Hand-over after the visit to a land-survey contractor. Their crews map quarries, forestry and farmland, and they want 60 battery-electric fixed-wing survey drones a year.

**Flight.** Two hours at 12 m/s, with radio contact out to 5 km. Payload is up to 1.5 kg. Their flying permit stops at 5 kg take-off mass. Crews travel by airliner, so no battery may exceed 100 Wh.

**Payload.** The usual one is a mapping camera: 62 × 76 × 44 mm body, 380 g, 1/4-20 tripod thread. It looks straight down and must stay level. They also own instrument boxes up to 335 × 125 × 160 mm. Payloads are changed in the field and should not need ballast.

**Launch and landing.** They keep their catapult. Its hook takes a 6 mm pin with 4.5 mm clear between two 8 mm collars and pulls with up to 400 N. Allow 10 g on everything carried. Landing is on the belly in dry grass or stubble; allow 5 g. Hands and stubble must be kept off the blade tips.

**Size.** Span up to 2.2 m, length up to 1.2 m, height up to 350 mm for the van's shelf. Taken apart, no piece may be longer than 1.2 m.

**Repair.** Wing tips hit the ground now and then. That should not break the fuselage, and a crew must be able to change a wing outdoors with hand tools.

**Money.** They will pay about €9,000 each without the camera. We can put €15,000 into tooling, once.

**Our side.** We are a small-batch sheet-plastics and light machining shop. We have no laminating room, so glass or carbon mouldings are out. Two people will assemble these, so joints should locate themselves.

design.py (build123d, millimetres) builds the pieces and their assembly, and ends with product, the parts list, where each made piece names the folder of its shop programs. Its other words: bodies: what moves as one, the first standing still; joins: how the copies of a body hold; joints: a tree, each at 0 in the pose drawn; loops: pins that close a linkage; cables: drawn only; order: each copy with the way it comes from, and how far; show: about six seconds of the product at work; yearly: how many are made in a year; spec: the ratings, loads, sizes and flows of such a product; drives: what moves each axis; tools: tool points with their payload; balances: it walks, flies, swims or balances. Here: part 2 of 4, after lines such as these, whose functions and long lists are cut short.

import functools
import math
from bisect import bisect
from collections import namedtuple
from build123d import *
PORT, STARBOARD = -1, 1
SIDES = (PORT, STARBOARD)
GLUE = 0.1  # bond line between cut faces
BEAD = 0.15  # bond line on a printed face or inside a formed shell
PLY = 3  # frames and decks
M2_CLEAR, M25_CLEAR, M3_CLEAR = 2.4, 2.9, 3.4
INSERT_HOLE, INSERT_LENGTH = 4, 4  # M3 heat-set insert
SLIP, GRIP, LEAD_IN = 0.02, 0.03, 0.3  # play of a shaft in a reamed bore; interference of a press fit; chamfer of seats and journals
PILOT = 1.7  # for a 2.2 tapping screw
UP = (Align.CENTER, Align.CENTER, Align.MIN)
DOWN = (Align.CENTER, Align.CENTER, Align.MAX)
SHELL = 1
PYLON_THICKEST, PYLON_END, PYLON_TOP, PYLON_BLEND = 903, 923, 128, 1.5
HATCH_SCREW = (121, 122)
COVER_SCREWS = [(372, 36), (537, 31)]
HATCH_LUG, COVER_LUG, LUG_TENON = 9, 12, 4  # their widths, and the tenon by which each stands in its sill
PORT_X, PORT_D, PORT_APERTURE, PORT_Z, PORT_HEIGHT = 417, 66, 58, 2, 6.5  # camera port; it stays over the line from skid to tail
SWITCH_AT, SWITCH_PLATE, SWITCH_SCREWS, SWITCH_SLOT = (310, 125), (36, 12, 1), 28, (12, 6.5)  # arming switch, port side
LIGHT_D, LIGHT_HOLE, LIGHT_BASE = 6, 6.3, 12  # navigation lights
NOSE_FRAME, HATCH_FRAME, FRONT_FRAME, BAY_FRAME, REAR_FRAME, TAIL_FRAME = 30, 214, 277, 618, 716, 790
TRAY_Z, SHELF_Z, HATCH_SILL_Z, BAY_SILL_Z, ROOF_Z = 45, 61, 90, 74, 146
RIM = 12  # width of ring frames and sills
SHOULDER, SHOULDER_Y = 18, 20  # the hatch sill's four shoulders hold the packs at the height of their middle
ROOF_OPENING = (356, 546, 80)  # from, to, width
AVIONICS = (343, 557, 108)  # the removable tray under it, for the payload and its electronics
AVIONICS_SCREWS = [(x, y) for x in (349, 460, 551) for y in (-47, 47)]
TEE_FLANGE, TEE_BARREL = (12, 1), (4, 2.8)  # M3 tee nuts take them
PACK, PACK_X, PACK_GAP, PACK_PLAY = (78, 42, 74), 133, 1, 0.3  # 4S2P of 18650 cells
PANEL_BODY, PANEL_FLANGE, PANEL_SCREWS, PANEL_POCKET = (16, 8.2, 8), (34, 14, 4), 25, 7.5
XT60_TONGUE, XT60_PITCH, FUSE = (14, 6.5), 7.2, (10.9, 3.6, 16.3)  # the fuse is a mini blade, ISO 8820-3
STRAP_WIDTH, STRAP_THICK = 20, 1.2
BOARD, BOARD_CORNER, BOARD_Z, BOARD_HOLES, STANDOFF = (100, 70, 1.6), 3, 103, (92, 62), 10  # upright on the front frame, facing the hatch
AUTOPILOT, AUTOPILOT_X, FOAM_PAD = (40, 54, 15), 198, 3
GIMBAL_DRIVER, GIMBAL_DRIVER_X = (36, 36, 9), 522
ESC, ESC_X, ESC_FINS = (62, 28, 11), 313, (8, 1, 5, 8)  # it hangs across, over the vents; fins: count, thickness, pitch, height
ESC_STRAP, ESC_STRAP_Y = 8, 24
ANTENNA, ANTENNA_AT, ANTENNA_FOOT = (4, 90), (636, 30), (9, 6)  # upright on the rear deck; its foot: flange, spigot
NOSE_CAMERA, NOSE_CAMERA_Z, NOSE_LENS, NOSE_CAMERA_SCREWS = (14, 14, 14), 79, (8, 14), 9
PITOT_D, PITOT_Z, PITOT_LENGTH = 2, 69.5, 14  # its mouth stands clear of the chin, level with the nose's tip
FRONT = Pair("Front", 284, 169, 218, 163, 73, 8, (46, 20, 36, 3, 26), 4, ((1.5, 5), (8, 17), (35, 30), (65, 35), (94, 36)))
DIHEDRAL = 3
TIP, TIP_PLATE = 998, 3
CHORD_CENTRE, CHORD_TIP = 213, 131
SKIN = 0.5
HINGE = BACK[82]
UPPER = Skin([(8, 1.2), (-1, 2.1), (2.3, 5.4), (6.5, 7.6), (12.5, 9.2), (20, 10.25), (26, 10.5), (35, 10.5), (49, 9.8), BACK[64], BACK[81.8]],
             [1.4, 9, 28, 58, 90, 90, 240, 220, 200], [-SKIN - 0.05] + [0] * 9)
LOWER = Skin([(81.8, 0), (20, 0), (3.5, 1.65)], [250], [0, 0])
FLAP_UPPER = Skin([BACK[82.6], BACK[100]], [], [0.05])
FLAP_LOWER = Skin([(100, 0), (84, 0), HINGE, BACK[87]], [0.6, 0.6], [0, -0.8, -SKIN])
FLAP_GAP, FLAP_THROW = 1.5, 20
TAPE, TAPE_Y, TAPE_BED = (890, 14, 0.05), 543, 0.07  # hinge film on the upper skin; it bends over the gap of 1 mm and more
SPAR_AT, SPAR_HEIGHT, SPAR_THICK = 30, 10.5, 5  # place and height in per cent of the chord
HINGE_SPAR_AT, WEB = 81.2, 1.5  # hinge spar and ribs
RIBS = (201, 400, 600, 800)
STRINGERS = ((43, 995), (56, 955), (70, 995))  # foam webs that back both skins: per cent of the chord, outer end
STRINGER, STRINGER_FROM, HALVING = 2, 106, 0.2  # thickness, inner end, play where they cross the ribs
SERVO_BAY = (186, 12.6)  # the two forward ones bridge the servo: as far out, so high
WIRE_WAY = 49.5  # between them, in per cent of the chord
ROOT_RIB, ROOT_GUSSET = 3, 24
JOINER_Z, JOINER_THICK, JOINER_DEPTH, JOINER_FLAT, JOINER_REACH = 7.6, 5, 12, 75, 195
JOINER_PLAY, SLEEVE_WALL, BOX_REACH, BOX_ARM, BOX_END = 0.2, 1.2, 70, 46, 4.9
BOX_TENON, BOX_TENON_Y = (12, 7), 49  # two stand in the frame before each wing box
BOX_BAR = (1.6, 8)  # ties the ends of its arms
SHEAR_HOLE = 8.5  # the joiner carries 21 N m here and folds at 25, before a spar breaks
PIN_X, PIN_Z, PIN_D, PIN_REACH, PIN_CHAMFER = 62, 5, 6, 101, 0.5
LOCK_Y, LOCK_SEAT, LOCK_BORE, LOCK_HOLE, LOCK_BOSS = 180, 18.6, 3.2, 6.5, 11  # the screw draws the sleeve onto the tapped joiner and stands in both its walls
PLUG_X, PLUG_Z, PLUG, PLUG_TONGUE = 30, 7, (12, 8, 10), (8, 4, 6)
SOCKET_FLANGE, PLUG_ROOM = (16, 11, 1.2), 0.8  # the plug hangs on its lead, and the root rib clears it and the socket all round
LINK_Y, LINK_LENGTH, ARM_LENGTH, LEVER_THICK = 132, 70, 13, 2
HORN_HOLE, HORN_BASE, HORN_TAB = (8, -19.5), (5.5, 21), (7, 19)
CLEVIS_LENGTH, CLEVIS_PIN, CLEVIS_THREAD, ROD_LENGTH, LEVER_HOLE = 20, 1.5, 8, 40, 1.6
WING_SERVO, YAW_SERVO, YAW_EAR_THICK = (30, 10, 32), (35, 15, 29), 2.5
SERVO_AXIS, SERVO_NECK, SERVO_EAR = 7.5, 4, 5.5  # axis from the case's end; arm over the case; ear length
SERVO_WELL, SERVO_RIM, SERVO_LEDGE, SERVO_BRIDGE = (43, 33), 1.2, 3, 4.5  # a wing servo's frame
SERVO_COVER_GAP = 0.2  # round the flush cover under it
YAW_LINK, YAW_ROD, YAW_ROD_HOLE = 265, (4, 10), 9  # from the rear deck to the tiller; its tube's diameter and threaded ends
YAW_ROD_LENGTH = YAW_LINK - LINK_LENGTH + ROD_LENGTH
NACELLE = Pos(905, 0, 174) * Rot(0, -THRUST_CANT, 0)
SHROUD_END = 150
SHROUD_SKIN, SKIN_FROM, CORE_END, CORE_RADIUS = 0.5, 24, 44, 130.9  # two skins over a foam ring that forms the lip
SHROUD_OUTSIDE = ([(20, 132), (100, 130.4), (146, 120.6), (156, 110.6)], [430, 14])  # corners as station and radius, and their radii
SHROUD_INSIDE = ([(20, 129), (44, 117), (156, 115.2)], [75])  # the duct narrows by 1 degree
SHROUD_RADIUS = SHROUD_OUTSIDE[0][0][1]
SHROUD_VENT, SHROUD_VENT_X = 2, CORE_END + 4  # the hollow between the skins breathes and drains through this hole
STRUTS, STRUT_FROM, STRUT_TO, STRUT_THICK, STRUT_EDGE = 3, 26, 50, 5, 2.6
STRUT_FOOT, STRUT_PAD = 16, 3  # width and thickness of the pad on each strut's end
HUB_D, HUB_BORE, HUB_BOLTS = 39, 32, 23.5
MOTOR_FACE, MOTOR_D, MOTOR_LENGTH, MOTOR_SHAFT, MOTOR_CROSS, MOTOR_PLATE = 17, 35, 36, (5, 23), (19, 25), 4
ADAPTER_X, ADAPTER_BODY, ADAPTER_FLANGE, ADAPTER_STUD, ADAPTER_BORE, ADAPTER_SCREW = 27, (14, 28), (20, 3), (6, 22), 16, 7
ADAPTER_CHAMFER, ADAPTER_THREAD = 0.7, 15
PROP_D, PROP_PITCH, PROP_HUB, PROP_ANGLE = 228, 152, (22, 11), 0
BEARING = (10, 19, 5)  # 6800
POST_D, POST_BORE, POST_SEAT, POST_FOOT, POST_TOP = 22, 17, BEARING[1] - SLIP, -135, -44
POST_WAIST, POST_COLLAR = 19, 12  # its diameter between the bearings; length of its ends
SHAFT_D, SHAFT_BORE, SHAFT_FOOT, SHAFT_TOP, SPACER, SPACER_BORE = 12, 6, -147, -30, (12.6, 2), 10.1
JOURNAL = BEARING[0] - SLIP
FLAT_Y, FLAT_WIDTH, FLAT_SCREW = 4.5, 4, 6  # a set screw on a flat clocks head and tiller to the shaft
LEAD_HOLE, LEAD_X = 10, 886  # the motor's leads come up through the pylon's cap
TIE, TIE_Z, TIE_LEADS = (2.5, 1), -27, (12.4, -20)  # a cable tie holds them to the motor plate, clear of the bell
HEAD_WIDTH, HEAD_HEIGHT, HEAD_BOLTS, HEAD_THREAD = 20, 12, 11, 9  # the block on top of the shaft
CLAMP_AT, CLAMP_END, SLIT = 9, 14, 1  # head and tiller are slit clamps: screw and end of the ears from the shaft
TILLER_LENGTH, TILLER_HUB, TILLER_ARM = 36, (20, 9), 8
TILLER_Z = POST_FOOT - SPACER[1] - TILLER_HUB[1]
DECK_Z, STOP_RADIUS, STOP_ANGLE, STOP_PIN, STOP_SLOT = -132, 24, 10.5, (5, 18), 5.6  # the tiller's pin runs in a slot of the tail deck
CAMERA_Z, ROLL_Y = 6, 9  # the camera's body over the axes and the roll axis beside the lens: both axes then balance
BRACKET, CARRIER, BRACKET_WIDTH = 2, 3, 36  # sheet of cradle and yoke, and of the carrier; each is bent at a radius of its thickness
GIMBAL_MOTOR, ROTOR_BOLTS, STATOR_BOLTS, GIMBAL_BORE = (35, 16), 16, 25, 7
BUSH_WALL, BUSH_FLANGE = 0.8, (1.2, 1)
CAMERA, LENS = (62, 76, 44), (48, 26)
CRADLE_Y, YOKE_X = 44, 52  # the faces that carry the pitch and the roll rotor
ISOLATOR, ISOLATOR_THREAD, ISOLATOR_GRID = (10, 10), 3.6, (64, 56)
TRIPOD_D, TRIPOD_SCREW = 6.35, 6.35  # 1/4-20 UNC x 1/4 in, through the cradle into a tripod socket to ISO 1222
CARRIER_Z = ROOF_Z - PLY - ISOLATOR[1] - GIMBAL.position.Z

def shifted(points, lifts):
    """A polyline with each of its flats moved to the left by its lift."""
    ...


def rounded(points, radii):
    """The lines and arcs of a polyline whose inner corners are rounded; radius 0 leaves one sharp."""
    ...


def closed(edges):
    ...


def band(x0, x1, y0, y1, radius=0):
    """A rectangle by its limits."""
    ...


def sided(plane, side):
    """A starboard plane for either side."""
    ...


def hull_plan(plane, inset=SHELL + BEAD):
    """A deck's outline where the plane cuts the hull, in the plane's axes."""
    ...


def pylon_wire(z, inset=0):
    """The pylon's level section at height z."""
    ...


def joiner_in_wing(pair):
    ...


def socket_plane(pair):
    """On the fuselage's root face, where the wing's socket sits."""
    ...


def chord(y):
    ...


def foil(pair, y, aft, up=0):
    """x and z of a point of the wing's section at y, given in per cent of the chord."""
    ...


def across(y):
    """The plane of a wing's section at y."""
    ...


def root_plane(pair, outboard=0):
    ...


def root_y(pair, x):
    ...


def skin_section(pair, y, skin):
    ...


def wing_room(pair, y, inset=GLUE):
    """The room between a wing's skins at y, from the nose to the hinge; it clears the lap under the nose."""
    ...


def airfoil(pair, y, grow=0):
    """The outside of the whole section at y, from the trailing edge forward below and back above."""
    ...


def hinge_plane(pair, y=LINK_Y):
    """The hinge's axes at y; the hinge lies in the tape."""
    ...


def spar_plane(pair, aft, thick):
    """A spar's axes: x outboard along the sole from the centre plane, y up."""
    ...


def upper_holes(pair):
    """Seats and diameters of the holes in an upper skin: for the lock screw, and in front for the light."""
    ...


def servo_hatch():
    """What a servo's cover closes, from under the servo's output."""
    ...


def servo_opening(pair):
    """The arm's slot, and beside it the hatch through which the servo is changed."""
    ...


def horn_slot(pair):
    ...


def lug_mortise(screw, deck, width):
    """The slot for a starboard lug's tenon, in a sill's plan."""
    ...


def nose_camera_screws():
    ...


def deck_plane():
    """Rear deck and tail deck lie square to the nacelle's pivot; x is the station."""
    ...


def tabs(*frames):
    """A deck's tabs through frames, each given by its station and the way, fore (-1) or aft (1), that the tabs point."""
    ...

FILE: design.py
def make_hatch_sill():
    """Its shoulders take the packs' 98 N at launch, and their push on landing, straight to the skin."""
    top, ends = Plane.XY.offset(HATCH_SILL_Z + PLY), [PACK_X + end * (PACK[0] / 2 + PACK_PLAY) for end in SIDES]
    half = PACK[1] + PACK_GAP / 2 + STRAP_THICK + PACK_PLAY
    with BuildSketch() as window:
        add(hull_plan(top, RIM + SHELL) & band(NOSE_FRAME + 28, HATCH_FRAME + 1, -100, 100))
        for across_from, across_to in ((-100, -SHOULDER_Y), (SHOULDER_Y, 100)):
            add([band(ends[0] - SHOULDER, ends[0], across_from, across_to, 4),
                 band(ends[1], ends[1] + SHOULDER, across_from, across_to, 4)], mode=Mode.SUBTRACT)
        add(band(*ends, -half, half))
    mortise = lug_mortise(HATCH_SCREW, HATCH_SILL_Z + PLY, HATCH_LUG)
    with BuildPart() as sill:
        with BuildSketch():
            add(hull_plan(top) & band(NOSE_FRAME + 8, HATCH_FRAME - GLUE, -100, 100))
            add([*window.faces(), mortise, mortise.mirror(Plane.XZ)], mode=Mode.SUBTRACT)
        extrude(amount=PLY)
    return sill.part


def make_controller_shelf():
    """The speed controller is strapped under it, with its fins in the air from the vents."""
    with BuildPart() as shelf:
        with BuildSketch():
            add(band(FRONT_FRAME + PLY + GLUE, ESC_X + ESC[1] / 2, -ESC[0] / 2, ESC[0] / 2))
            add(tabs((FRONT_FRAME, -1)))
            with Locations(*((ESC_X - (ESC[1] + PLY) / 2, side * ESC_STRAP_Y) for side in SIDES)):
                Rectangle(PLY, ESC_STRAP + 1, mode=Mode.SUBTRACT)
            add(band(FRONT_FRAME + 11, ESC_X + 6, -13, 13, 5), mode=Mode.SUBTRACT)
        extrude(amount=PLY)
    return shelf.part


def make_bay_sill():
    level = Plane.XY.offset(BAY_SILL_Z + PLY)
    with BuildPart() as sill:
        with BuildSketch():
            add(hull_plan(level) & band(FRONT_FRAME + PLY + GLUE, BAY_FRAME - GLUE, 0, 100))
            add(hull_plan(level, RIM + SHELL), mode=Mode.SUBTRACT)
            add([lug_mortise(screw, BAY_SILL_Z, COVER_LUG) for screw in COVER_SCREWS], mode=Mode.SUBTRACT)
        extrude(amount=PLY)
    return sill.part


def make_bay_roof():
    start, end, width = ROOF_OPENING
    with BuildPart() as roof:
        with BuildSketch():
            add(hull_plan(Plane.XY.offset(ROOF_Z + PLY)) & band(FRONT_FRAME + PLY + GLUE, BAY_FRAME - GLUE, -100, 100))
            add(tabs((FRONT_FRAME, -1), (BAY_FRAME, 1)))
            add([band(start, end, -width / 2, width / 2, 6), band(end + 16, BAY_FRAME - 12, -32, 32, 10)], mode=Mode.SUBTRACT)
            add([band(FRONT_FRAME + 12, start - 18, y - 24, y + 24, 10) for y in (-42, 42)], mode=Mode.SUBTRACT)
            middle = AVIONICS_SCREWS[2][0]
            add([band(*span, y - 9, y + 9, 8) for span in ((start + 8, middle - 12), (middle + 12, end - 26)) for y in (-58, 58)], mode=Mode.SUBTRACT)
            with Locations(*AVIONICS_SCREWS):
                Circle((TEE_BARREL[0] - GRIP) / 2, mode=Mode.SUBTRACT)
        extrude(amount=PLY)
    return roof.part


def isolator_places():
    return [(PORT_X + x * ISOLATOR_GRID[0] / 2, y * ISOLATOR_GRID[1] / 2) for x in SIDES for y in SIDES]


def make_avionics_tray():
    """Comes out with the payload and its driver, once their two plugs are pulled from below."""
    start, end, width = AVIONICS
    with BuildPart() as tray:
        with BuildSketch():
            add(band(start, end, -width / 2, width / 2, 5))
            add([band(start + 12, GIMBAL_DRIVER_X - 22, -20, 20, 8), *(band(PORT_X + 52, end - 16, y - 8, y + 8, 6) for y in (-37, 37)),
                 *(band(PORT_X - 22, PORT_X + 22, y - 7, y + 7, 6) for y in (-37, 37))], mode=Mode.SUBTRACT)
            with Locations(*AVIONICS_SCREWS, *isolator_places()):
                Circle(M3_CLEAR / 2, mode=Mode.SUBTRACT)
        extrude(amount=PLY)
    return tray.part


def yaw_servo_place():
    """In the nacelle's axes: the output points down, the case aft."""
    return Plane((-YAW_LINK, ARM_LENGTH - TILLER_LENGTH, TILLER_Z + LEVER_THICK / 2), (1, 0, 0), (0, 0, -1)).location


def ear_holes(size):
    """Along a servo's case, from its output."""
    return (-SERVO_AXIS - SERVO_EAR / 2 - 0.5, size[0] - SERVO_AXIS + SERVO_EAR / 2 + 0.5)


def make_rear_deck():
    """Carries the yaw servo and the radio's antenna, within a hand's reach of the belly opening."""
    servo = deck_plane().to_local_coords((NACELLE * yaw_servo_place()).position)
    with BuildPart() as deck:
        with BuildSketch():
            add(hull_plan(deck_plane()) & band(BAY_FRAME + PLY + GLUE, REAR_FRAME - GLUE, -100, 100))
            add(tabs((BAY_FRAME, -1), (REAR_FRAME, 1)))
            add([band(BAY_FRAME + 32, REAR_FRAME - 9, -4, 64, 8), band(BAY_FRAME + 12, REAR_FRAME - 9, -64, -46, 8),
                 band(REAR_FRAME - 32, REAR_FRAME - 9, -38, -12, 8)], mode=Mode.SUBTRACT)
            with Locations(ANTENNA_AT):
                Circle(ANTENNA_FOOT[1] / 2 + GLUE, mode=Mode.SUBTRACT)
            with Locations((servo.X - SERVO_AXIS + YAW_SERVO[0] / 2, servo.Y)):
                Rectangle(YAW_SERVO[0] + 0.6, YAW_SERVO[1] + 0.6, mode=Mode.SUBTRACT)
            add(band(servo.X - 4, servo.X + 4, servo.Y - ARM_LENGTH - 3, servo.Y), mode=Mode.SUBTRACT)  # lets the arm through
            with Locations(*((servo.X + x, servo.Y) for x in ear_holes(YAW_SERVO))):
                Circle(M2_CLEAR / 2, mode=Mode.SUBTRACT)
        extrude(amount=PLY)
    return deck.part


def make_tail_deck():
    """Carries the foot of the pivot post; the ends of its slot stop the nacelle."""
    post = deck_plane().to_local_coords(NACELLE.position).X
    with BuildPart() as deck:
        with BuildSketch():
            add(hull_plan(deck_plane().offset(PLY), SHELL + GLUE / 2) & band(TAIL_FRAME + PLY + GLUE, post, -100, 100))
            add(tabs((TAIL_FRAME, -1)))
            with Locations((post, 0)):
                Circle(POST_D / 2 + 3)
                Circle(POST_D / 2 + GLUE, mode=Mode.SUBTRACT)
                SlotArc(Edge.make_circle(STOP_RADIUS, start_angle=180 - STOP_ANGLE, end_angle=180 + STOP_ANGLE), STOP_SLOT, mode=Mode.SUBTRACT)
            add(band(TAIL_FRAME + 16, post - STOP_RADIUS - 14, -34, 34, 10), mode=Mode.SUBTRACT)
        extrude(amount=PLY)
    return deck.part


def make_pylon_cap():
    """Holds the top of the pivot post; the motor's leads come up through the hole ahead of it."""
    post = (NACELLE * Pos(0, 0, PYLON_TOP - NACELLE.position.Z)).position
    with BuildPart() as cap:
        with BuildSketch():
            add(Face(pylon_wire(PYLON_TOP, SHELL + BEAD)).moved(Pos(0, 0, -PYLON_TOP)))
            with Locations((post.X, 0)):
                Circle(POST_D / 2 + 0.1, mode=Mode.SUBTRACT)
            with Locations((LEAD_X, 0)):
                Circle((LEAD_HOLE - GRIP) / 2, mode=Mode.SUBTRACT)
        extrude(amount=PLY)
    return cap.part


# ================================================================ Wing joint
def joiner_outline(play=0):
    """Its ends taper by the dihedral, so that it slides straight through the fuselage and wedges into the wings."""
    rise = (JOINER_REACH - JOINER_FLAT) * math.tan(math.radians(DIHEDRAL))
    half = [(JOINER_FLAT, -play), (JOINER_REACH + 4 * play, rise - play), (JOINER_REACH + 4 * play, JOINER_DEPTH + play)]
    return Face(Wire.make_polygon([*half, *((-y, z) for y, z in half[::-1])]))


def make_joiner():
    with BuildPart() as joiner:
        with BuildSketch() as outline:
            add(joiner_outline())
            chamfer(outline.vertices().filter_by(lambda v: abs(v.X) > JOINER_FLAT + 1), 1.5)
            with Locations(*((side * JOINER_FLAT, JOINER_DEPTH / 2) for side in SIDES)):
                Circle(SHEAR_HOLE / 2, mode=Mode.SUBTRACT)
        extrude(amount=JOINER_THICK)
        with Locations(*(Plane((side * LOCK_Y, JOINER_DEPTH, JOINER_THICK / 2), z_dir=(0, 1, 0)) for side in SIDES)):
            Cylinder(1.5, JOINER_DEPTH, align=DOWN, mode=Mode.SUBTRACT)
    return joiner.part


def make_wing_box():
    """The joiner's sleeve in the fuselage, with two arms that carry the incidence pin and two tenons that set it on its frame."""
    slot = Vector(JOINER_THICK + 2 * JOINER_PLAY, JOINER_DEPTH + 2 * JOINER_PLAY)
    foot = -JOINER_PLAY - SLEEVE_WALL
    with BuildPart() as box:
        with BuildSketch(Plane.XZ):
            with Locations((0, JOINER_DEPTH / 2)):
                Rectangle(slot.X + 2 * SLEEVE_WALL, slot.Y + 2 * SLEEVE_WALL)
                Rectangle(slot.X, slot.Y, mode=Mode.SUBTRACT)
        extrude(amount=BOX_REACH, both=True)
        for side in SIDES:
            with BuildSketch(across(side * BOX_ARM)):
                Polygon((slot.X / 2, foot), (PIN_X + BOX_END, foot), (PIN_X + BOX_END, PIN_Z + 5), (slot.X / 2, JOINER_DEPTH), align=None)
                with Locations((PIN_X, PIN_Z)):
                    Circle(PIN_D / 2 + BEAD, mode=Mode.SUBTRACT)
            extrude(amount=2, both=True)
        with BuildSketch(Plane.XY.offset(foot)):
            with Locations(*((-slot.X / 2 - SLEEVE_WALL, side * BOX_TENON_Y) for side in SIDES)):
                Rectangle(PLY, BOX_TENON[0], align=(Align.MAX, Align.CENTER))
        extrude(amount=BOX_TENON[1])
        with BuildSketch(Plane.XY.offset(foot)):
            add(band(PIN_X + BOX_END - BOX_BAR[0], PIN_X + BOX_END, -BOX_ARM, BOX_ARM))
        extrude(amount=BOX_BAR[1])
    return box.part


def make_incidence_pin():
    with BuildPart() as pin:
        Cylinder(PIN_D / 2, 2 * PIN_REACH)
        chamfer(pin.edges().filter_by(GeomType.CIRCLE), PIN_CHAMFER)
    return pin.part


def root_bed(pair, side):
    """A root rib's own axes in its wing's: z outboard from the root face."""
    return sided(root_plane(pair), side).location


def make_root_rib(pair, side):
    """Root rib with the joiner's sleeve, a gusset to the spar at each end of it, the lock's boss, and the boss in which the pin bottoms."""
    joint, end = Plane(joiner_in_wing(pair)), RIBS[0] - WEB / 2 - BEAD
    wall = JOINER_THICK / 2 + JOINER_PLAY + SLEEVE_WALL
    toward = math.copysign(1, foil(pair, end, SPAR_AT).X)
    spar = lambda y: (foil(pair, y, SPAR_AT).X - toward * (SPAR_THICK / 2 + BEAD), y)
    with BuildPart() as rib:
        with BuildSketch(root_plane(pair)):
            Rectangle(400, 80)
        extrude(amount=ROOT_RIB)
        with BuildSketch(joint.offset(-10)):
            add([band(-wall, wall, 60, end + 2), band(PIN_X - 5.5, PIN_X + 5.5, 60, PIN_REACH + 3)])
            Polygon(*((side * x, y) for side in SIDES for x, y in ((wall, LOCK_Y - LOCK_BOSS), (LOCK_BOSS / 2, LOCK_Y - LOCK_BOSS / 2),
                                                                   (LOCK_BOSS / 2, LOCK_Y + LOCK_BOSS / 2))[::side]), align=None)
        extrude(amount=40)
        with BuildSketch():
            Polygon((0, 60), spar(60), spar(pair.root + ROOT_GUSSET), (0, pair.root + ROOT_GUSSET), align=None)
            Polygon((0, end - 34), spar(end - 10), spar(end + 2), (0, end + 2), align=None)
        extrude(amount=30)
        loft([across(y) * wing_room(pair, y, BEAD) for y in (40, end)], ruled=True, mode=Mode.INTERSECT)
        split(bisect_by=root_plane(pair))
        extrude(joint * (Plane.YZ * joiner_outline(JOINER_PLAY)), JOINER_THICK / 2 + JOINER_PLAY, both=True, mode=Mode.SUBTRACT)
        with BuildSketch(socket_plane(pair)):
            RectangleRounded(*(size + 2 * PLUG_ROOM for size in SOCKET_FLANGE[:2]), 2 + PLUG_ROOM)
        extrude(amount=2 * ROOT_RIB, mode=Mode.SUBTRACT)
        with Locations(joint.location * Pos(PIN_X, PIN_REACH + GLUE, PIN_Z) * Rot(90, 0, 0)):
            Cylinder(PIN_D / 2 + JOINER_PLAY, 50, align=UP, mode=Mode.SUBTRACT)
        with Locations(joint.location * Pos(0, LOCK_Y, LOCK_SEAT)):
            Cylinder(LOCK_HOLE / 2, 10, align=UP, mode=Mode.SUBTRACT)
            Cylinder(LOCK_BORE / 2, 2 * LOCK_SEAT, align=DOWN, mode=Mode.SUBTRACT)
        if side == PORT:
            mirror(about=Plane.XZ, mode=Mode.REPLACE)
        add(rib.part.moved(root_bed(pair, side).inverse()), mode=Mode.REPLACE)
    return rib.part


def make_wing_socket():
    """Its flange lies on the root face, at z = 0."""
    with BuildPart() as socket:
        with BuildSketch():
            RectangleRounded(*PLUG[:2], 2)
        extrude(amount=-PLUG[2])
        with BuildSketch():
            RectangleRounded(*SOCKET_FLANGE[:2], 2)
        extrude(amount=SOCKET_FLANGE[2])
        with Locations((0, 0, SOCKET_FLANGE[2])):
            Box(PLUG_TONGUE[0], PLUG_TONGUE[1] - GRIP, PLUG_TONGUE[2] + 0.3, align=DOWN, mode=Mode.SUBTRACT)
    return socket.part


def make_wing_plug():
    """Its shoulder lies on z = 0."""
    with BuildPart() as plug:
        with BuildSketch():
            RectangleRounded(*PLUG[:2], 2)
        extrude(amount=PLUG[2])
        Box(*PLUG_TONGUE, align=DOWN)
        chamfer(plug.edges().group_by(Axis.Z)[0], 0.6)
    return plug.part


# ================================================================ Wings
def skin(pair, side, section, holes=(), gap=0):
    with BuildPart() as part:
        loft([skin_section(pair, y, section) for y in (40, TIP - gap)], ruled=True)
        split(bisect_by=root_plane(pair, gap))
        for wire in holes:
            extrude(Face(wire), 2 * SKIN, both=True, mode=Mode.SUBTRACT)
        if side == PORT:
            mirror(about=Plane.XZ, mode=Mode.REPLACE)
    return part.part


def make_upper_skin(pair, side):
    return skin(pair, side, UPPER, [Wire.make_circle(d / 2, seat) for seat, d in upper_holes(pair)])


def make_lower_skin(pair, side):
    return skin(pair, side, LOWER, servo_opening(pair))


def make_flap_upper_skin(pair, side):
    return skin(pair, side, FLAP_UPPER, gap=FLAP_GAP)


def make_flap_lower_skin(pair, side):
    return skin(pair, side, FLAP_LOWER, horn_slot(pair), FLAP_GAP)


def spar(pair, aft, thick, height):
    """A web from the root rib to the tip rib; height gives its top at y."""
    plane = spar_plane(pair, aft, thick)
    slant = abs(plane.x_dir.X) + abs(math.sin(math.radians(pair.toe)))
    ends = (root_y(pair, foil(pair, pair.root, aft).X) + ROOT_RIB + slant * thick / 2 + BEAD, TIP - PLY - abs(plane.x_dir.X) * thick / 2 - GLUE)
    with BuildPart() as web:
        with BuildSketch():
            Polygon(*((y / plane.x_dir.Y, GLUE / 2) for y in ends), *((y / plane.x_dir.Y, height(y) - GLUE / 2) for y in ends[::-1]), align=None)
        extrude(amount=thick)
    return web.part


def make_main_spar(pair):
    return spar(pair, SPAR_AT, SPAR_THICK, lambda y: SPAR_HEIGHT * chord(y) / 100)


def make_hinge_spar(pair):
    slope = HINGE[1] / (100 - HINGE[0])
    return spar(pair, HINGE_SPAR_AT, WEB, lambda y: ((100 - HINGE_SPAR_AT) * chord(y) / 100 - WEB / 2) * slope)


def room_height(y, aft, back=0):
    """The height between the skins at y, so far behind a place on the chord where the upper one is flat."""
    aft += back * 100 / chord(y)
    (a, a_up), (b, b_up) = next((p, q) for p, q in zip(UPPER.corners[1:], UPPER.corners[2:]) if aft <= q[0])
    return (a_up + (b_up - a_up) * (aft - a) / (b - a)) * chord(y) / 100


def make_stringer(pair, aft, end):
    """Ties the two skins together between the spars; it is halved into the main ribs and sets their places."""
    along = lambda y: y / spar_plane(pair, aft, STRINGER).x_dir.Y
    ends = (STRINGER_FROM, end - 2 * BEAD)
    with BuildPart() as web:
        with BuildSketch():
            Polygon(*((along(y), GLUE / 2) for y in ends), *((along(y), room_height(y, aft, STRINGER / 2) - GLUE / 2) for y in ends[::-1]), align=None)
            for y in RIBS:
                add(band(along(y) - WEB / 2 - HALVING, along(y) + WEB / 2 + HALVING, -1, room_height(y, aft) / 2 + GLUE / 2), mode=Mode.SUBTRACT)
            if aft != STRINGERS[-1][0]:
                add(band(0, along(SERVO_BAY[0]), -5, SERVO_BAY[1], 2), mode=Mode.SUBTRACT)
        extrude(amount=STRINGER)
    return web.part


def rib_outline(y, inset=GLUE):
    """The room in a wing at y, from the leading edge: the same in all four."""
    return wing_room(FRONT, y, inset).moved(Location(-foil(FRONT, y, 0)))


def make_nose_rib(y):
    per_cent = chord(y) / 100
    with BuildPart() as rib:
        with BuildSketch():
            add(rib_outline(y) & band(-5, SPAR_AT * per_cent - SPAR_THICK / 2 - BEAD, -5, 30))
            with Locations((19 * per_cent, 5.2 * per_cent)):
                SlotOverall(12 * per_cent, 5 * per_cent, mode=Mode.SUBTRACT)
        extrude(amount=WEB)
    return rib.part


def make_main_rib(y):
    per_cent = chord(y) / 100
    with BuildPart() as rib:
        with BuildSketch():
            add(rib_outline(y) & band(SPAR_AT * per_cent + SPAR_THICK / 2 + BEAD, HINGE_SPAR_AT * per_cent - WEB / 2 - BEAD, -5, 30))
            for aft in (37, WIRE_WAY, 63):
                with Locations((aft * per_cent, room_height(y, aft) / 2)):
                    Circle(0.26 * room_height(y, aft), mode=Mode.SUBTRACT)
            for aft, _ in STRINGERS:
                add(band(aft * per_cent - STRINGER / 2 - HALVING, aft * per_cent + STRINGER / 2 + HALVING,
                         room_height(y, aft) / 2 - GLUE / 2, 30), mode=Mode.SUBTRACT)
        extrude(amount=WEB)
    return rib.part


def make_tip_rib():
    with BuildPart() as rib:
        with BuildSketch():
            add(rib_outline(TIP - PLY / 2, BEAD))
        extrude(amount=PLY)
    return rib.part


def make_tip_plate(pair):
    lead = foil(pair, TIP, 0)
    with BuildPart() as plate:
        with BuildSketch():
            add(closed(airfoil(pair, TIP, 0.6)).moved(Location(-lead)))
            with BuildLine():
                crest = Spline(*pair.fin)
                Polyline(crest @ 1, (CHORD_TIP - 1, 0.3), (0.2 * CHORD_TIP, 2), crest @ 0)
            make_face()
        extrude(amount=TIP_PLATE)
    return plate.part


def make_hinge_tape():
    with BuildPart() as tape:
        Box(*TAPE, align=UP)
    return tape.part


def make_nav_light():
    """The base's face lies on z = 0."""
    with BuildPart() as light:
        Cylinder(LIGHT_BASE / 2, 3, align=DOWN)
        Cylinder(LIGHT_D / 2, 4.5, align=UP)
        fillet(light.edges().group_by(Axis.Z)[-1], 2.8)
    return light.part


# ================================================================ Servos and linkages
def make_horn():
    """In the hinge's axes; its tab goes up through the lower skin to the flange under the upper one."""
    sole = -hinge_plane(FRONT).origin.Z - SKIN - GLUE
    slope = HINGE[1] / (100 - HINGE[0])
    with BuildPart() as horn:
        with BuildSketch() as outline:
            Polygon((HORN_BASE[0], sole), (HORN_HOLE[0] - 3, HORN_HOLE[1] - 3), (HORN_BASE[1] - 7, HORN_HOLE[1] - 3), (HORN_BASE[1], sole), (HORN_TAB[1], sole),
                    *((x, -x * slope - 1.45) for x in HORN_TAB[::-1]), (HORN_TAB[0], sole), align=None)
            fillet(outline.vertices().group_by(Axis.Y)[0], 2.5)
            with Locations(HORN_HOLE):
                Circle(LEVER_HOLE / 2, mode=Mode.SUBTRACT)
        extrude(amount=LEVER_THICK)
    return horn.part


def servo_case(size):
    """The arm turns in the plane z = 0; the case hangs below it, its long end to +x."""
    with BuildPart() as case:
        with BuildSketch(Plane.XY.offset(-SERVO_NECK)):
            add(band(-SERVO_AXIS, size[0] - SERVO_AXIS, -size[1] / 2, size[1] / 2, 1))
        extrude(amount=-size[2])
        Cylinder(2.55, SERVO_NECK + 6.2, align=DOWN, mode=Mode.SUBTRACT)
    return case.part


def make_wing_servo():
    with BuildPart() as servo:
        add(servo_case(WING_SERVO))
        with BuildSketch(Plane.XZ):
            with Locations((WING_SERVO[0] / 2 - SERVO_AXIS, -SERVO_NECK - WING_SERVO[2] / 2)):
                RectangleRounded(WING_SERVO[0] + 2 * SERVO_EAR + 1, 8, 3)
            with Locations(*((x, -SERVO_NECK - WING_SERVO[2] / 2) for x in ear_holes(WING_SERVO))):
                Circle(M2_CLEAR / 2, mode=Mode.SUBTRACT)
        extrude(amount=1, both=True)
    return servo.part


YAW_EARS = TILLER_Z + LEVER_THICK / 2 - DECK_Z - PLY  # the face that lies on the rear deck


def make_yaw_servo():
    with BuildPart() as servo:
        add(servo_case(YAW_SERVO))
        with BuildSketch(Plane.XY.offset(YAW_EARS)):
            with Locations((YAW_SERVO[0] / 2 - SERVO_AXIS, 0)):
                RectangleRounded(YAW_SERVO[0] + 2 * SERVO_EAR + 1, YAW_SERVO[1] - 2, 2)
            with Locations(*((x, 0) for x in ear_holes(YAW_SERVO))):
                Circle(M2_CLEAR / 2, mode=Mode.SUBTRACT)
        extrude(amount=-YAW_EAR_THICK)
    return servo.part


def make_servo_output():
    """Splined shaft with its arm along +x and the arm's screw."""
    with BuildPart() as output:
        with BuildSketch():
            Circle(3.8)
            Polygon((0, -3), (ARM_LENGTH, -2.2), (ARM_LENGTH, 2.2), (0, 3), align=None)
            with Locations((ARM_LENGTH, 0)):
                Circle(2.2)
                Circle(LEVER_HOLE / 2, mode=Mode.SUBTRACT)
        extrude(amount=LEVER_THICK / 2, both=True)
        Cylinder(3.8, SERVO_NECK - 0.2, align=DOWN)
        Cylinder(2.5, SERVO_NECK + 6, align=DOWN)
        Cylinder(2, LEVER_THICK, align=UP)
    return output.part

def make_servo_frame():
    """Rims the servo's hatch on three sides; the servo's ears are screwed up against its two bridges."""
    length, thick, width = WING_SERVO
    half, far, seat = SERVO_WELL[0] / 2, SERVO_WELL[1] / 2, SERVO_RIM + thick / 2 + 1
    with BuildPart() as cradle:
        with BuildSketch():
            add(band(-half - 2 * SERVO_LEDGE, half + 2 * SERVO_LEDGE, -width / 2, far + 2 * SERVO_LEDGE, 2))
        extrude(amount=SERVO_RIM)
        with BuildSketch():
            add(band(length / 2 + 0.3, half + 2 * SERVO_LEDGE, -8, 8))
            mirror(about=Plane.YZ)
        extrude(amount=seat + SERVO_BRIDGE)
        with BuildSketch():
            add(band(-half, half, -width, far))
        extrude(amount=seat, mode=Mode.SUBTRACT)
        with GridLocations(ear_holes(WING_SERVO)[1] - ear_holes(WING_SERVO)[0], 0, 2, 1):
            Cylinder(PILOT / 2, 2 * thick, align=UP, mode=Mode.SUBTRACT)
    return cradle.part


def make_servo_cover():
    """Lies flush in the lower skin."""
    with BuildPart() as cover:
        with BuildSketch() as outline:
            add(servo_hatch())
            offset(amount=-SERVO_COVER_GAP)
            fillet(outline.vertices(), 1)
        extrude(amount=SKIN)
    return cover.part


def make_yaw_pushrod():
    """A tube with an M2 stud in each end."""
    with BuildPart() as rod:
        Cylinder(1, YAW_ROD_LENGTH)
        chamfer(rod.edges().filter_by(GeomType.CIRCLE), 0.2)
        Cylinder(YAW_ROD[0] / 2, YAW_ROD_LENGTH - 2 * YAW_ROD[1])
    return rod.part


def make_clevis():
    """The pin lies along z through the origin, the barrel along +x."""
    with BuildPart() as clevis:
        with BuildSketch():
            add(band(-2, 13, -2, 2, 1.9))
            Circle(CLEVIS_PIN / 2, mode=Mode.SUBTRACT)
        extrude(amount=2, both=True)
        Box(20, 6, LEVER_THICK + 0.4, mode=Mode.SUBTRACT)
        with BuildSketch(Plane.YZ.offset(CLEVIS_LENGTH)):
            Circle(1.8)
        extrude(amount=-CLEVIS_THREAD - 1)
        with BuildSketch(Plane.YZ.offset(CLEVIS_LENGTH)):
            Circle(1)
        extrude(amount=-CLEVIS_THREAD, mode=Mode.SUBTRACT)
    return clevis.part


# ================================================================ Nacelle
def duct_body(outline, inset=0, start=SKIN_FROM, end=SHROUD_END):
    """All that lies within one of the shroud's outlines, less a margin, between two stations."""
    corners, radii = outline
    sense = -1 if outline is SHROUD_OUTSIDE else 1
    edges = rounded(shifted(corners, [-inset] * len(corners)), [radius + sense * inset for radius in radii])
    first, last = edges[0] @ 0, edges[-1] @ 1
    section = closed([Edge.make_line((first.X, 0), first), *edges, Edge.make_line(last, (last.X, 0))]) & band(start, end, 0, 200)
    return Solid.revolve(section.face(), 360, Axis.X)


def shroud_vent_seat():
    """Under the outer skin, at the lowest point of the hollow behind the core."""
    return Plane((SHROUD_VENT_X, 0, -SHROUD_RADIUS), z_dir=BELOW)


def make_shroud():
    """The outer skin; it curls in to meet the liner at the exit."""
    with BuildPart() as shroud:
        add(duct_body(SHROUD_OUTSIDE))
        add(duct_body(SHROUD_OUTSIDE, SHROUD_SKIN), mode=Mode.SUBTRACT)
        with Locations(shroud_vent_seat()):
            Hole(SHROUD_VENT / 2, 4 * SHROUD_SKIN)
    return shroud.part


def make_shroud_liner():
    with BuildPart() as liner:
        add(duct_body(SHROUD_INSIDE, -SHROUD_SKIN))
        add(duct_body(SHROUD_INSIDE), mode=Mode.SUBTRACT)
    return liner.part


def core_mouth():
    """The core's inner face, from the lip aft: a line and an arc."""
    corners, radii = SHROUD_INSIDE
    slope, arc, _ = rounded(shifted(corners, [SHROUD_SKIN + GLUE] * len(corners)), [radii[0] - SHROUD_SKIN - GLUE])
    return slope.split(Plane.YZ.offset(SKIN_FROM)), arc.split(Plane.YZ.offset(CORE_END), Keep.BOTTOM)


def make_shroud_core():
    """Rigid foam between the skins: it forms the lip and backs the struts' feet."""
    slope, arc = core_mouth()
    with BuildPart() as core:
        with BuildSketch():
            with BuildLine():
                add([slope, arc])
                back = Polyline(arc @ 1, (CORE_END, CORE_RADIUS), (SKIN_FROM, CORE_RADIUS))
                ThreePointArc(back @ 1, (SKIN_FROM - (CORE_RADIUS - (slope @ 0).Y) / 2, (CORE_RADIUS + (slope @ 0).Y) / 2), slope @ 0)
            make_face()
        revolve(axis=Axis.X)
    return core.part


def hub_bolts():
    return [Vector(0, HUB_BOLTS).rotate(Axis.Z, 360 * k / STRUTS) for k in range(STRUTS)]


def make_spider():
    """Hub and three struts, whose feet are bonded in the liner's mouth."""
    front, length = MOTOR_FACE + MOTOR_PLATE, STRUT_TO - STRUT_FROM
    with BuildPart() as strut:
        with BuildSketch(Plane.XY.offset(HUB_BORE / 2)) as section:
            flank = [(STRUT_TO, STRUT_EDGE / 2), (STRUT_FROM + length / 2, STRUT_THICK / 2), (STRUT_FROM, STRUT_THICK / 2)]
            Polygon(*flank, *((x, -y) for x, y in flank[::-1]), align=None)
            fillet(section.vertices().group_by(Axis.X)[0], STRUT_THICK / 2 - 0.2)
        extrude(amount=SHROUD_RADIUS)
        with BuildSketch():
            add(band(STRUT_FROM, STRUT_TO, -STRUT_FOOT / 2, STRUT_FOOT / 2))
        foot = extrude(amount=SHROUD_RADIUS, mode=Mode.PRIVATE)
        add(foot - duct_body(SHROUD_INSIDE, STRUT_PAD))
        add(duct_body(SHROUD_INSIDE, BEAD), mode=Mode.INTERSECT)
    with BuildPart() as spider:
        with BuildSketch(Plane.YZ.offset(front)):
            Circle(HUB_D / 2)
            with Locations(*hub_bolts()):
                Circle(5)
        extrude(amount=STRUT_TO - front)
        add([strut.part.rotate(Axis.X, 360 * k / STRUTS) for k in range(STRUTS)])
        with BuildSketch(Plane.YZ):
            Circle(HUB_BORE / 2 + 0.2)
        extrude(amount=2 * STRUT_TO, mode=Mode.SUBTRACT)
        with BuildSketch(Plane.YZ.offset(front)):
            with Locations(*hub_bolts()):
                Circle(INSERT_HOLE / 2)
        extrude(amount=INSERT_LENGTH + 3, mode=Mode.SUBTRACT)
        with Locations(Plane((ADAPTER_X + ADAPTER_SCREW, 0, 0), z_dir=(0, 1, 0))):
            Cylinder(2, HUB_D + 1, mode=Mode.SUBTRACT)  # lets the key reach the adapter's set screws
    return spider.part


def motor_bolts():
    return [(side * MOTOR_CROSS[1] / 2, 0) for side in SIDES] + [(0, side * MOTOR_CROSS[0] / 2) for side in SIDES]


def head_bolts():
    return [(side * HEAD_BOLTS / 2, SHAFT_TOP - HEAD_HEIGHT / 2) for side in SIDES]


def make_motor_plate():
    """Takes the 19 x 25 cross of a 35 mm outrunner."""
    with BuildPart() as plate:
        with BuildSketch():
            Circle(HUB_D / 2)
            with Locations(Rot(0, 0, 90)):
                with PolarLocations(HUB_BOLTS - 5, STRUTS):
                    SlotOverall(21, 11)
            add(band(-HEAD_WIDTH / 2 - 1, HEAD_WIDTH / 2 + 1, SHAFT_TOP - HEAD_HEIGHT, 0, 3))
            Circle(4.5, mode=Mode.SUBTRACT)
            with Locations(*motor_bolts(), *hub_bolts(), *head_bolts()):
                Circle(M3_CLEAR / 2, mode=Mode.SUBTRACT)
        extrude(amount=MOTOR_PLATE)
    return plate.part


def clamp_cuts(width, height, ears):
    """Bore, slit and screw holes of a clamp on the pivot shaft: its ears point fore (-1) or aft (1), both its screws come from starboard."""
    with BuildPart() as cuts:
        Cylinder(BEARING[0] / 2, height, align=UP)
        with Locations((ears * CLAMP_END / 2, 0, 0)):
            Box(CLAMP_END, SLIT, height, align=UP)
        with Locations(Plane((ears * CLAMP_AT, 0, height / 2), z_dir=(0, 1, 0))):
            Cylinder(1.5, width)
            Cylinder(M3_CLEAR / 2, width / 2, align=UP)
        with Locations(Plane((0, 0, height / 2), z_dir=(0, 1, 0))):
            Cylinder(1.5, width / 2, align=UP)
    return cuts.part


def head_plan():
    with BuildSketch() as plan:
        add(band(-CLAMP_END, MOTOR_FACE, -HEAD_WIDTH / 2, HEAD_WIDTH / 2))
        fillet(plan.vertices().group_by(Axis.X)[0], 2)
    return plan.face()


def make_pivot_head():
    """Clamped on top of the pivot shaft; the motor plate is bolted to its rear face."""
    with BuildPart() as head:
        extrude(head_plan(), HEAD_HEIGHT)
        with BuildSketch(Plane.YZ.offset(MOTOR_FACE)):
            with Locations(*((y, HEAD_HEIGHT / 2) for y, _ in head_bolts())):
                Circle(1.5)
        extrude(amount=-HEAD_THREAD, mode=Mode.SUBTRACT)
        add(clamp_cuts(HEAD_WIDTH, HEAD_HEIGHT, -1), mode=Mode.SUBTRACT)
    return head.part


def post_waist():
    """Diameter and height of its corners."""
    length, ramp = POST_TOP - POST_FOOT, 1.5 * (POST_D - POST_WAIST)
    return [(POST_D, POST_COLLAR), (POST_WAIST, POST_COLLAR + ramp), (POST_WAIST, length - POST_COLLAR - ramp), (POST_D, length - POST_COLLAR)]


def make_pivot_post():
    length = POST_TOP - POST_FOOT
    with BuildPart() as post:
        Cylinder(POST_D / 2, length, align=UP)
        Cylinder(POST_BORE / 2, length, align=UP, mode=Mode.SUBTRACT)
        with Locations((0, 0, 0), (0, 0, length - BEARING[2])):
            Cylinder(POST_SEAT / 2, BEARING[2], align=UP, mode=Mode.SUBTRACT)
        chamfer(post.edges().filter_by(GeomType.CIRCLE).filter_by(lambda e: e.center().Z % length < 0.01), LEAD_IN)
        with BuildSketch(Plane.XZ):
            Polygon(*((d / 2, z) for d, z in post_waist()), align=None)
        revolve(axis=Axis.Z, mode=Mode.SUBTRACT)
    return post.part


def shaft_flats():
    """Heights of the tiller's and the head's screws."""
    return TILLER_Z + TILLER_HUB[1] / 2, SHAFT_TOP - HEAD_HEIGHT / 2


def make_pivot_shaft():
    """Drawn at its height in the nacelle."""
    with BuildPart() as shaft:
        with Locations((0, 0, SHAFT_FOOT)):
            Cylinder(JOURNAL / 2, SHAFT_TOP - SHAFT_FOOT, align=UP)
        Cylinder(SHAFT_BORE / 2, -4 * SHAFT_FOOT, mode=Mode.SUBTRACT)
        chamfer(shaft.edges().filter_by(GeomType.CIRCLE), LEAD_IN)
        with Locations((0, 0, POST_FOOT + BEARING[2])):
            Cylinder(SHAFT_D / 2, POST_TOP - POST_FOOT - 2 * BEARING[2], align=UP)
        Cylinder(SHAFT_BORE / 2, -4 * SHAFT_FOOT, mode=Mode.SUBTRACT)
        with Locations(*((0, FLAT_Y, z) for z in shaft_flats())):
            Box(SHAFT_D, SHAFT_D, FLAT_WIDTH, align=(Align.CENTER, Align.MIN, Align.CENTER), mode=Mode.SUBTRACT)
    return shaft.part


def make_spacer():
    with BuildPart() as spacer:
        Cylinder(SPACER[0] / 2, SPACER[1], align=UP)
        Cylinder(SPACER_BORE / 2, SPACER[1], align=UP, mode=Mode.SUBTRACT)
    return spacer.part


def tiller_body():
    """What stands at the hub's full height: all but the arm."""
    return band(-STOP_RADIUS - STOP_PIN[0] - 1, CLAMP_END + 1, -TILLER_HUB[0] / 2, TILLER_HUB[0] / 2 + 1)


def tiller_plan():
    """The arm points to port, the stop pin's finger forward and the clamp's ears aft."""
    half, neck, finger = TILLER_HUB[0] / 2, TILLER_ARM / 2, STOP_PIN[0]
    with BuildSketch() as plan:
        add([band(-half, CLAMP_END, -half, half, 2), band(-STOP_RADIUS - finger, 0, -finger, finger, 3)])
        Polygon((-neck, 0), (-2.5, -TILLER_LENGTH), (2.5, -TILLER_LENGTH), (neck, 0), align=None)
        fillet(plan.vertices().filter_by(lambda v: Vector(v).length < half + 2 and min(abs(v.X), abs(v.Y)) < finger + 0.01), 2.1)
        with Locations((0, -TILLER_LENGTH)):
            Circle(2.5)
    return plan.face()


def make_tiller():
    with BuildPart() as tiller:
        extrude(tiller_plan(), LEVER_THICK, dir=(0, 0, 1))
        extrude(tiller_plan() & tiller_body(), TILLER_HUB[1], dir=(0, 0, 1))
        with Locations((0, -TILLER_LENGTH)):
            Cylinder(LEVER_HOLE / 2, LEVER_THICK, align=UP, mode=Mode.SUBTRACT)
        with Locations((-STOP_RADIUS, 0)):
            Cylinder((STOP_PIN[0] - GRIP) / 2, TILLER_HUB[1], align=UP, mode=Mode.SUBTRACT)
        add(clamp_cuts(*TILLER_HUB, 1), mode=Mode.SUBTRACT)
    return tiller.part


def make_lead_tie():
    """Round the motor plate's neck and the three leads before it."""
    half, (x, y) = HEAD_WIDTH / 2 + 1, TIE_LEADS
    with BuildSketch() as bundle:
        Polygon((MOTOR_FACE + MOTOR_PLATE, half), (MOTOR_FACE, half), (x, -half), (x, y), (MOTOR_FACE - 1, y), (MOTOR_FACE + MOTOR_PLATE, -half), align=None)
    with BuildPart() as tie:
        with BuildSketch():
            offset(bundle.sketch, TIE[1])
            add(band(MOTOR_FACE, MOTOR_FACE + MOTOR_PLATE, half, half + 4))  # its head
            add(bundle.sketch, mode=Mode.SUBTRACT)
        extrude(amount=TIE[0] / 2, both=True)
    return tie.part


def make_motor_base():
    """The mounting face lies on z = 0, the motor below it; the shaft comes out through it."""
    with BuildPart() as base:
        Cylinder(MOTOR_D / 2, 6, align=DOWN)
        chamfer(base.edges().group_by(Axis.Z)[-1], 2)
        Cylinder(6, MOTOR_LENGTH - 6, align=DOWN)  # bearing tube
        Cylinder(MOTOR_SHAFT[0] / 2 + 0.05, MOTOR_LENGTH, align=DOWN, mode=Mode.SUBTRACT)
        with Locations(*motor_bolts()):
            Cylinder(1.5, 6, align=DOWN, mode=Mode.SUBTRACT)
    return base.part


def make_motor_windings():
    with BuildPart() as windings:
        with BuildSketch(Plane.XY.offset(-7)):
            Circle(14)
            Circle(6, mode=Mode.SUBTRACT)
            with PolarLocations(12, 12):
                Rectangle(8, 1.2, mode=Mode.SUBTRACT)
        extrude(amount=14 - MOTOR_LENGTH)
    return windings.part


def make_motor_bell():
    with BuildPart() as bell:
        with Locations((0, 0, -6.5)):
            Cylinder(MOTOR_D / 2, MOTOR_LENGTH - 6.5, align=DOWN)
            chamfer(bell.edges().group_by(Axis.Z)[0], 3)
            Cylinder(14.4, MOTOR_LENGTH - 12.3, align=DOWN, mode=Mode.SUBTRACT)
        with PolarLocations(10, 5):
            Cylinder(3, MOTOR_LENGTH, align=DOWN, mode=Mode.SUBTRACT)  # cooling air
        with Locations((0, 0, -MOTOR_LENGTH)):
            Cylinder(MOTOR_SHAFT[0] / 2, MOTOR_LENGTH + MOTOR_SHAFT[1], align=UP)
        with Locations((0, 0, 0.2)):
            Cylinder(3.8, 1, align=UP)  # retaining clip
    return bell.part


def make_prop_adapter():
    body, flange, stud = ADAPTER_BODY, ADAPTER_FLANGE, ADAPTER_STUD
    with BuildPart() as adapter:
        Cylinder(body[0] / 2, body[1], align=UP)
        with Locations((0, 0, body[1])):
            Cylinder(flange[0] / 2, flange[1], align=UP)
            Cylinder(stud[0] / 2, flange[1] + stud[1], align=UP)
        chamfer(adapter.edges().group_by(Axis.Z)[0] + adapter.edges().group_by(Axis.Z)[-1], ADAPTER_CHAMFER)
        Cylinder((MOTOR_SHAFT[0] + SLIP) / 2, ADAPTER_BORE, align=UP, mode=Mode.SUBTRACT)
        with Locations(Plane((0, 0, ADAPTER_SCREW), z_dir=(1, 0, 0))):
            Cylinder(2, 2 * body[0], mode=Mode.SUBTRACT)
    return adapter.part


def make_propeller():
    """Two left-handed blades of constant pitch: they push when turning the way that tightens the nut. Sections: radius, chord, thickness."""
    sections = [(8, 13, 8), (22, 17, 5), (42, 23, 3.6), (65, 24, 2.8), (88, 20, 2), (104, 14, 1.4), (PROP_D / 2, 6, 0.8)]
    with BuildPart() as blade:
        for radius, width, thick in sections:
            with BuildSketch(Plane.YZ.offset(radius)):
                with Locations((0, PROP_HUB[1] / 2)):
                    Ellipse(width / 2, thick / 2, rotation=-min(math.degrees(math.atan2(PROP_PITCH, math.tau * radius)), 35))
        loft()
    with BuildPart() as propeller:
        Cylinder(PROP_HUB[0] / 2, PROP_HUB[1], align=UP)
        with PolarLocations(0, 2):
            add(blade.part)
        Cylinder(ADAPTER_STUD[0] / 2 + 0.05, 3 * PROP_HUB[1], mode=Mode.SUBTRACT)
    return propeller.part


# ================================================================ Gimbal
def motor_pad(centre, bolts):
    """A bracket's arm from its bend (x = 0) to the round end that takes a gimbal motor."""
    with BuildSketch() as pad:
        add(band(min(centre, 0), max(centre, 0), -BRACKET_WIDTH / 2, BRACKET_WIDTH / 2))
        with Locations((centre, 0)):
            Circle(BRACKET_WIDTH / 2)
            Circle(GIMBAL_BORE / 2, mode=Mode.SUBTRACT)
            with PolarLocations(bolts / 2, 4, 45):
                Circle(M25_CLEAR / 2, mode=Mode.SUBTRACT)
    return pad.face()


def bracket(base, leg, thick=BRACKET):
    """An angle of sheet: base lies at x < 0; leg, drawn flat at x > 0, is bent up."""
    with BuildPart() as angle:
        extrude(base, thick, dir=(0, 0, 1))
        with BuildSketch(Plane.YZ):
            add(band(-BRACKET_WIDTH / 2, BRACKET_WIDTH / 2, 0, thick))
        revolve(axis=Axis((0, 0, 2 * thick), (0, -1, 0)), revolution_arc=90)
        extrude(Plane((2 * thick, 0, 2 * thick), (0, 0, 1), (-1, 0, 0)) * leg, thick, dir=(-1, 0, 0))
    return angle.part


CRADLE_BEND = CAMERA[0] / 2 - BRACKET  # where each bracket's bend begins, aft of the gimbal's centre
YOKE_BEND = YOKE_X - 2 * BRACKET
CARRIER_BEND = YOKE_X + GIMBAL_MOTOR[1] - CARRIER
YOKE_Y = CRADLE_Y + GIMBAL_MOTOR[1] + BRACKET


def cradle_faces():
    reach = CRADLE_Y - 2 * BRACKET
    with BuildSketch() as leg:
        add(band(0, reach, -BRACKET_WIDTH / 2, BRACKET_WIDTH / 2))
        with Locations((reach, 0)):
            Circle(BRACKET_WIDTH / 2)
        with Locations((reach, CAMERA_Z)):
            Circle(TRIPOD_D / 2 + 0.2, mode=Mode.SUBTRACT)
    return motor_pad(-CRADLE_BEND, ROTOR_BOLTS), leg.face()


def yoke_faces():
    return motor_pad(-YOKE_BEND, STATOR_BOLTS), motor_pad(YOKE_Y - ROLL_Y - 2 * BRACKET, ROTOR_BOLTS)


def carrier_faces():
    with BuildSketch() as base:
        add(band(-CARRIER_BEND, 0, -BRACKET_WIDTH / 2, BRACKET_WIDTH / 2))
        with Locations((-CARRIER_BEND, ROLL_Y)):
            RectangleRounded(ISOLATOR_GRID[0] + 12, ISOLATOR_GRID[1] + 12, 6)
            RectangleRounded(ISOLATOR_GRID[0] - 12, ISOLATOR_GRID[1] - 10, 8, mode=Mode.SUBTRACT)
            with GridLocations(*ISOLATOR_GRID, 2, 2):
                Circle(M3_CLEAR / 2, mode=Mode.SUBTRACT)
    return base.face(), motor_pad(CARRIER_Z - 2 * CARRIER, STATOR_BOLTS)


def make_camera_cradle():
    return bracket(*cradle_faces())


def make_gimbal_yoke():
    return bracket(*yoke_faces())


def make_gimbal_carrier():
    return bracket(*carrier_faces(), CARRIER)


def make_gimbal_rotor():
    """Its face lies on z = 0, the stator's at the motor's height."""
    with BuildPart() as rotor:
        Cylinder(GIMBAL_MOTOR[0] / 2, 10, align=UP)
        chamfer(rotor.edges().group_by(Axis.Z)[0], 1)
        with Locations((0, 0, 5)):
            Cylinder(14.6, 5, align=UP, mode=Mode.SUBTRACT)
        Cylinder(5, GIMBAL_MOTOR[1] - 1, align=UP)
        Cylinder(GIMBAL_BORE / 2, GIMBAL_MOTOR[1], align=UP, mode=Mode.SUBTRACT)
        with PolarLocations(ROTOR_BOLTS / 2, 4, 45):
            Cylinder(1.25, 4, align=UP, mode=Mode.SUBTRACT)
    return rotor.part


def make_gimbal_stator():
    with BuildPart() as stator:
        with Locations((0, 0, GIMBAL_MOTOR[1])):
            Cylinder(GIMBAL_MOTOR[0] / 2, 5.7, align=DOWN)
            Cylinder(14.3, 10.8, align=DOWN)
            Cylinder(5.05, GIMBAL_MOTOR[1], align=DOWN, mode=Mode.SUBTRACT)
            with PolarLocations(STATOR_BOLTS / 2, 4, 45):
                Cylinder(1.25, 4, align=DOWN, mode=Mode.SUBTRACT)
    return stator.part


def make_mapping_camera():
    """It looks down; its 1/4-20 tripod socket faces aft."""
    with BuildPart() as camera:
        Box(*CAMERA)
        fillet(camera.edges().filter_by(Axis.Z), 4)
        with Locations((0, 0, -CAMERA[2] / 2)):
            Cylinder(LENS[0] / 2 + 3, 5, align=DOWN)
            Cylinder(LENS[0] / 2, LENS[1], align=DOWN)
        with Locations((0, 0, -CAMERA[2] / 2 - LENS[1])):
            Cylinder(LENS[0] / 2 - 4, 2, align=UP, mode=Mode.SUBTRACT)
        with Locations(Plane.YZ.offset(CAMERA[0] / 2)):
            Cylinder(TRIPOD_D / 2, 6.5, align=DOWN, mode=Mode.SUBTRACT)
    return camera.part


def make_cable_bush(hole, sheet):
    """Lines a hole; its flange lies on z = 0."""
    with BuildPart() as bush:
        Cylinder(hole / 2 + BUSH_FLANGE[0], BUSH_FLANGE[1], align=UP)
        Cylinder(hole / 2, sheet - 0.1, align=DOWN)
        Cylinder(hole / 2 - BUSH_WALL, 4 * sheet, mode=Mode.SUBTRACT)
    return bush.part


def make_isolator():
    with BuildPart() as isolator:
        Cylinder(ISOLATOR[0] / 2, ISOLATOR[1], align=UP)
        with Locations((0, 0, 0), (0, 0, ISOLATOR[1] - ISOLATOR_THREAD)):
            Cylinder(1.5, ISOLATOR_THREAD, align=UP, mode=Mode.SUBTRACT)
    return isolator.part


# ================================================================ Electrics
def make_power_board():
    with BuildPart() as board:
        with BuildSketch():
            RectangleRounded(*BOARD[:2], BOARD_CORNER)
            with GridLocations(*BOARD_HOLES, 2, 2):
                Circle(1.6, mode=Mode.SUBTRACT)
        extrude(amount=BOARD[2])
    return board.part


def make_unit(size, sockets=0):
    """A cased unit that stands on z = 0, with a row of sockets in its top."""
    with BuildPart() as unit:
        Box(*size, align=UP)
        fillet(unit.edges().filter_by(Axis.Z), 2.5)
        chamfer(unit.edges().group_by(Axis.Z)[-1], 1)
        if sockets:
            with Locations((6 - size[0] / 2, 0, size[2])):
                with GridLocations(0, (size[1] - 6) / sockets, 1, sockets):
                    Box(4, (size[1] - 6) / sockets - 2, 3, align=DOWN, mode=Mode.SUBTRACT)
    return unit.part


def make_speed_controller():
    count, thick, pitch, height = ESC_FINS
    with BuildPart() as controller:
        add(make_unit(ESC))
        with Locations((0, 0, ESC[2])):
            with GridLocations(pitch, 0, count, 1):
                Box(thick, ESC[1] - 2, height, align=UP)
    return controller.part


def make_antenna():
    """Its foot's flange lies on z = 0."""
    with BuildPart() as antenna:
        Cylinder(ANTENNA[0] / 2, ANTENNA[1], align=UP)
        fillet(antenna.edges().group_by(Axis.Z)[-1], 1.5)
        Cylinder(ANTENNA_FOOT[0] / 2, 2, align=UP)
        Cylinder(ANTENNA_FOOT[1] / 2, 2 * PLY, align=DOWN)
    return antenna.part


def make_panel_holder(pocket):
    """Pack socket or fuse holder: its flange's face lies on z = 0, its body stands through the frame."""
    with BuildPart() as holder:
        with BuildSketch():
            RectangleRounded(*PANEL_FLANGE[:2], 3)
            with GridLocations(PANEL_SCREWS, 0, 2, 1):
                Circle(1.5, mode=Mode.SUBTRACT)
        extrude(amount=-PANEL_FLANGE[2])
        with BuildSketch():
            RectangleRounded(*PANEL_BODY[:2], 1)
        extrude(amount=PANEL_BODY[2])
        with Locations((0, 0, PANEL_BODY[2])):
            Box(pocket[0], pocket[1] - GRIP, PANEL_POCKET, align=DOWN, mode=Mode.SUBTRACT)
    return holder.part


def make_pack_plug():
    """Its shoulder lies on z = 0."""
    with BuildPart() as plug:
        Box(*PANEL_BODY, align=UP)
        fillet(plug.edges().filter_by(Axis.Z), 1)
        Box(*XT60_TONGUE, PANEL_POCKET - 0.5, align=DOWN)
    return plug.part


def make_fuse():
    with BuildPart() as fuse:
        Box(*FUSE, align=UP)
        chamfer(fuse.edges().group_by(Axis.Z)[0], 0.5)
    return fuse.part


def make_foam_pad():
    with BuildPart() as pad:
        with BuildSketch():
            RectangleRounded(AUTOPILOT[0] - 2, AUTOPILOT[1] - 2, 3)
        extrude(amount=FOAM_PAD)
    return pad.part


def make_strap(width, height, breadth=STRAP_WIDTH):
    """Hook-and-loop strap round a unit of that width and height and the deck under it."""
    with BuildPart() as strap:
        with BuildSketch(Plane.YZ):
            add(band(-width / 2 - STRAP_THICK, width / 2 + STRAP_THICK, -PLY - STRAP_THICK, height + STRAP_THICK, STRAP_THICK))
            add(band(-width / 2, width / 2, -PLY, height), mode=Mode.SUBTRACT)
        extrude(amount=breadth / 2, both=True)
    return strap.part


def make_nose_camera():
    """Its back lies on z = 0, its lens points to +z."""
    with BuildPart() as camera:
        Box(*NOSE_CAMERA, align=UP)
        fillet(camera.edges().filter_by(Axis.Z), 1.5)
        Cylinder(NOSE_LENS[0] / 2, NOSE_CAMERA[2] + NOSE_LENS[1], align=UP)
        with Locations(*nose_camera_screws()):
            Cylinder(1, 5, align=UP, mode=Mode.SUBTRACT)
    return camera.part


def make_air_tube(length, flange=None):
    """Pitot tube or static port; its mouth lies on z = 0."""
    with BuildPart() as tube:
        Cylinder(PITOT_D / 2, length, align=DOWN)
        if flange:
            with Locations((0, 0, -SHELL - BEAD)):
                Cylinder(flange[0] / 2, flange[1], align=DOWN)
        Cylinder(PITOT_D / 2 - 0.3, length, align=DOWN, mode=Mode.SUBTRACT)
    return tube.part


def make_switch_body():
    """Its face lies on z = 0."""
    with BuildPart() as body:
        Box(SWITCH_SCREWS + 6, 8, 4, align=DOWN)
        Box(20, 8, 11, align=DOWN)
        Box(10.2, 4.2, 5.1, align=DOWN, mode=Mode.SUBTRACT)
        with GridLocations(SWITCH_SCREWS, 0, 2, 1):
            Cylinder(1, 4, align=DOWN, mode=Mode.SUBTRACT)
    return body.part


def make_switch_slider():
    with BuildPart() as slider:
        with Locations((2.5, 0, -5)):
            Box(5, 4, 10, align=UP)
        chamfer(slider.edges().group_by(Axis.Z)[-1], 0.5)
    return slider.part


# ================================================================ Standard parts
def make_cap_screw(d, length):
    """ISO 4762, and the 1/4-20 camera screw."""
    head, key = {2: (3.8, 1.5), 2.5: (4.5, 2), 3: (5.5, 2.5), TRIPOD_D: (9.5, 4.8)}[d]
    with BuildPart() as screw:
        Cylinder(d / 2, length, align=DOWN)
        Cylinder(head / 2, d, align=UP)
        chamfer(screw.edges().group_by(Axis.Z)[0] + screw.edges().group_by(Axis.Z)[-1], d / 10)
        with BuildSketch(Plane.XY.offset(d)):
            RegularPolygon(key / 2, 6, major_radius=False)
        extrude(amount=-0.55 * d, mode=Mode.SUBTRACT)
    return screw.part


def make_button_screw(length):
    """ISO 7380 M3."""
    with BuildPart() as screw:
        Cylinder(1.5, length, align=DOWN)
        Cylinder(2.85, 1.65, align=UP)
        fillet(screw.edges().group_by(Axis.Z)[-1], 1.4)
        with BuildSketch(Plane.XY.offset(1.65)):
            RegularPolygon(1, 6, major_radius=False)
        extrude(amount=-1.1, mode=Mode.SUBTRACT)
    return screw.part


def make_countersunk_screw(length):
    """ISO 10642 M3."""
    with BuildPart() as screw:
        Cylinder(1.5, length, align=DOWN)
        Cone(1.5, 3.36, 1.86, align=DOWN)
        with BuildSketch():
            RegularPolygon(1, 6, major_radius=False)
        extrude(amount=-1.1, mode=Mode.SUBTRACT)
    return screw.part
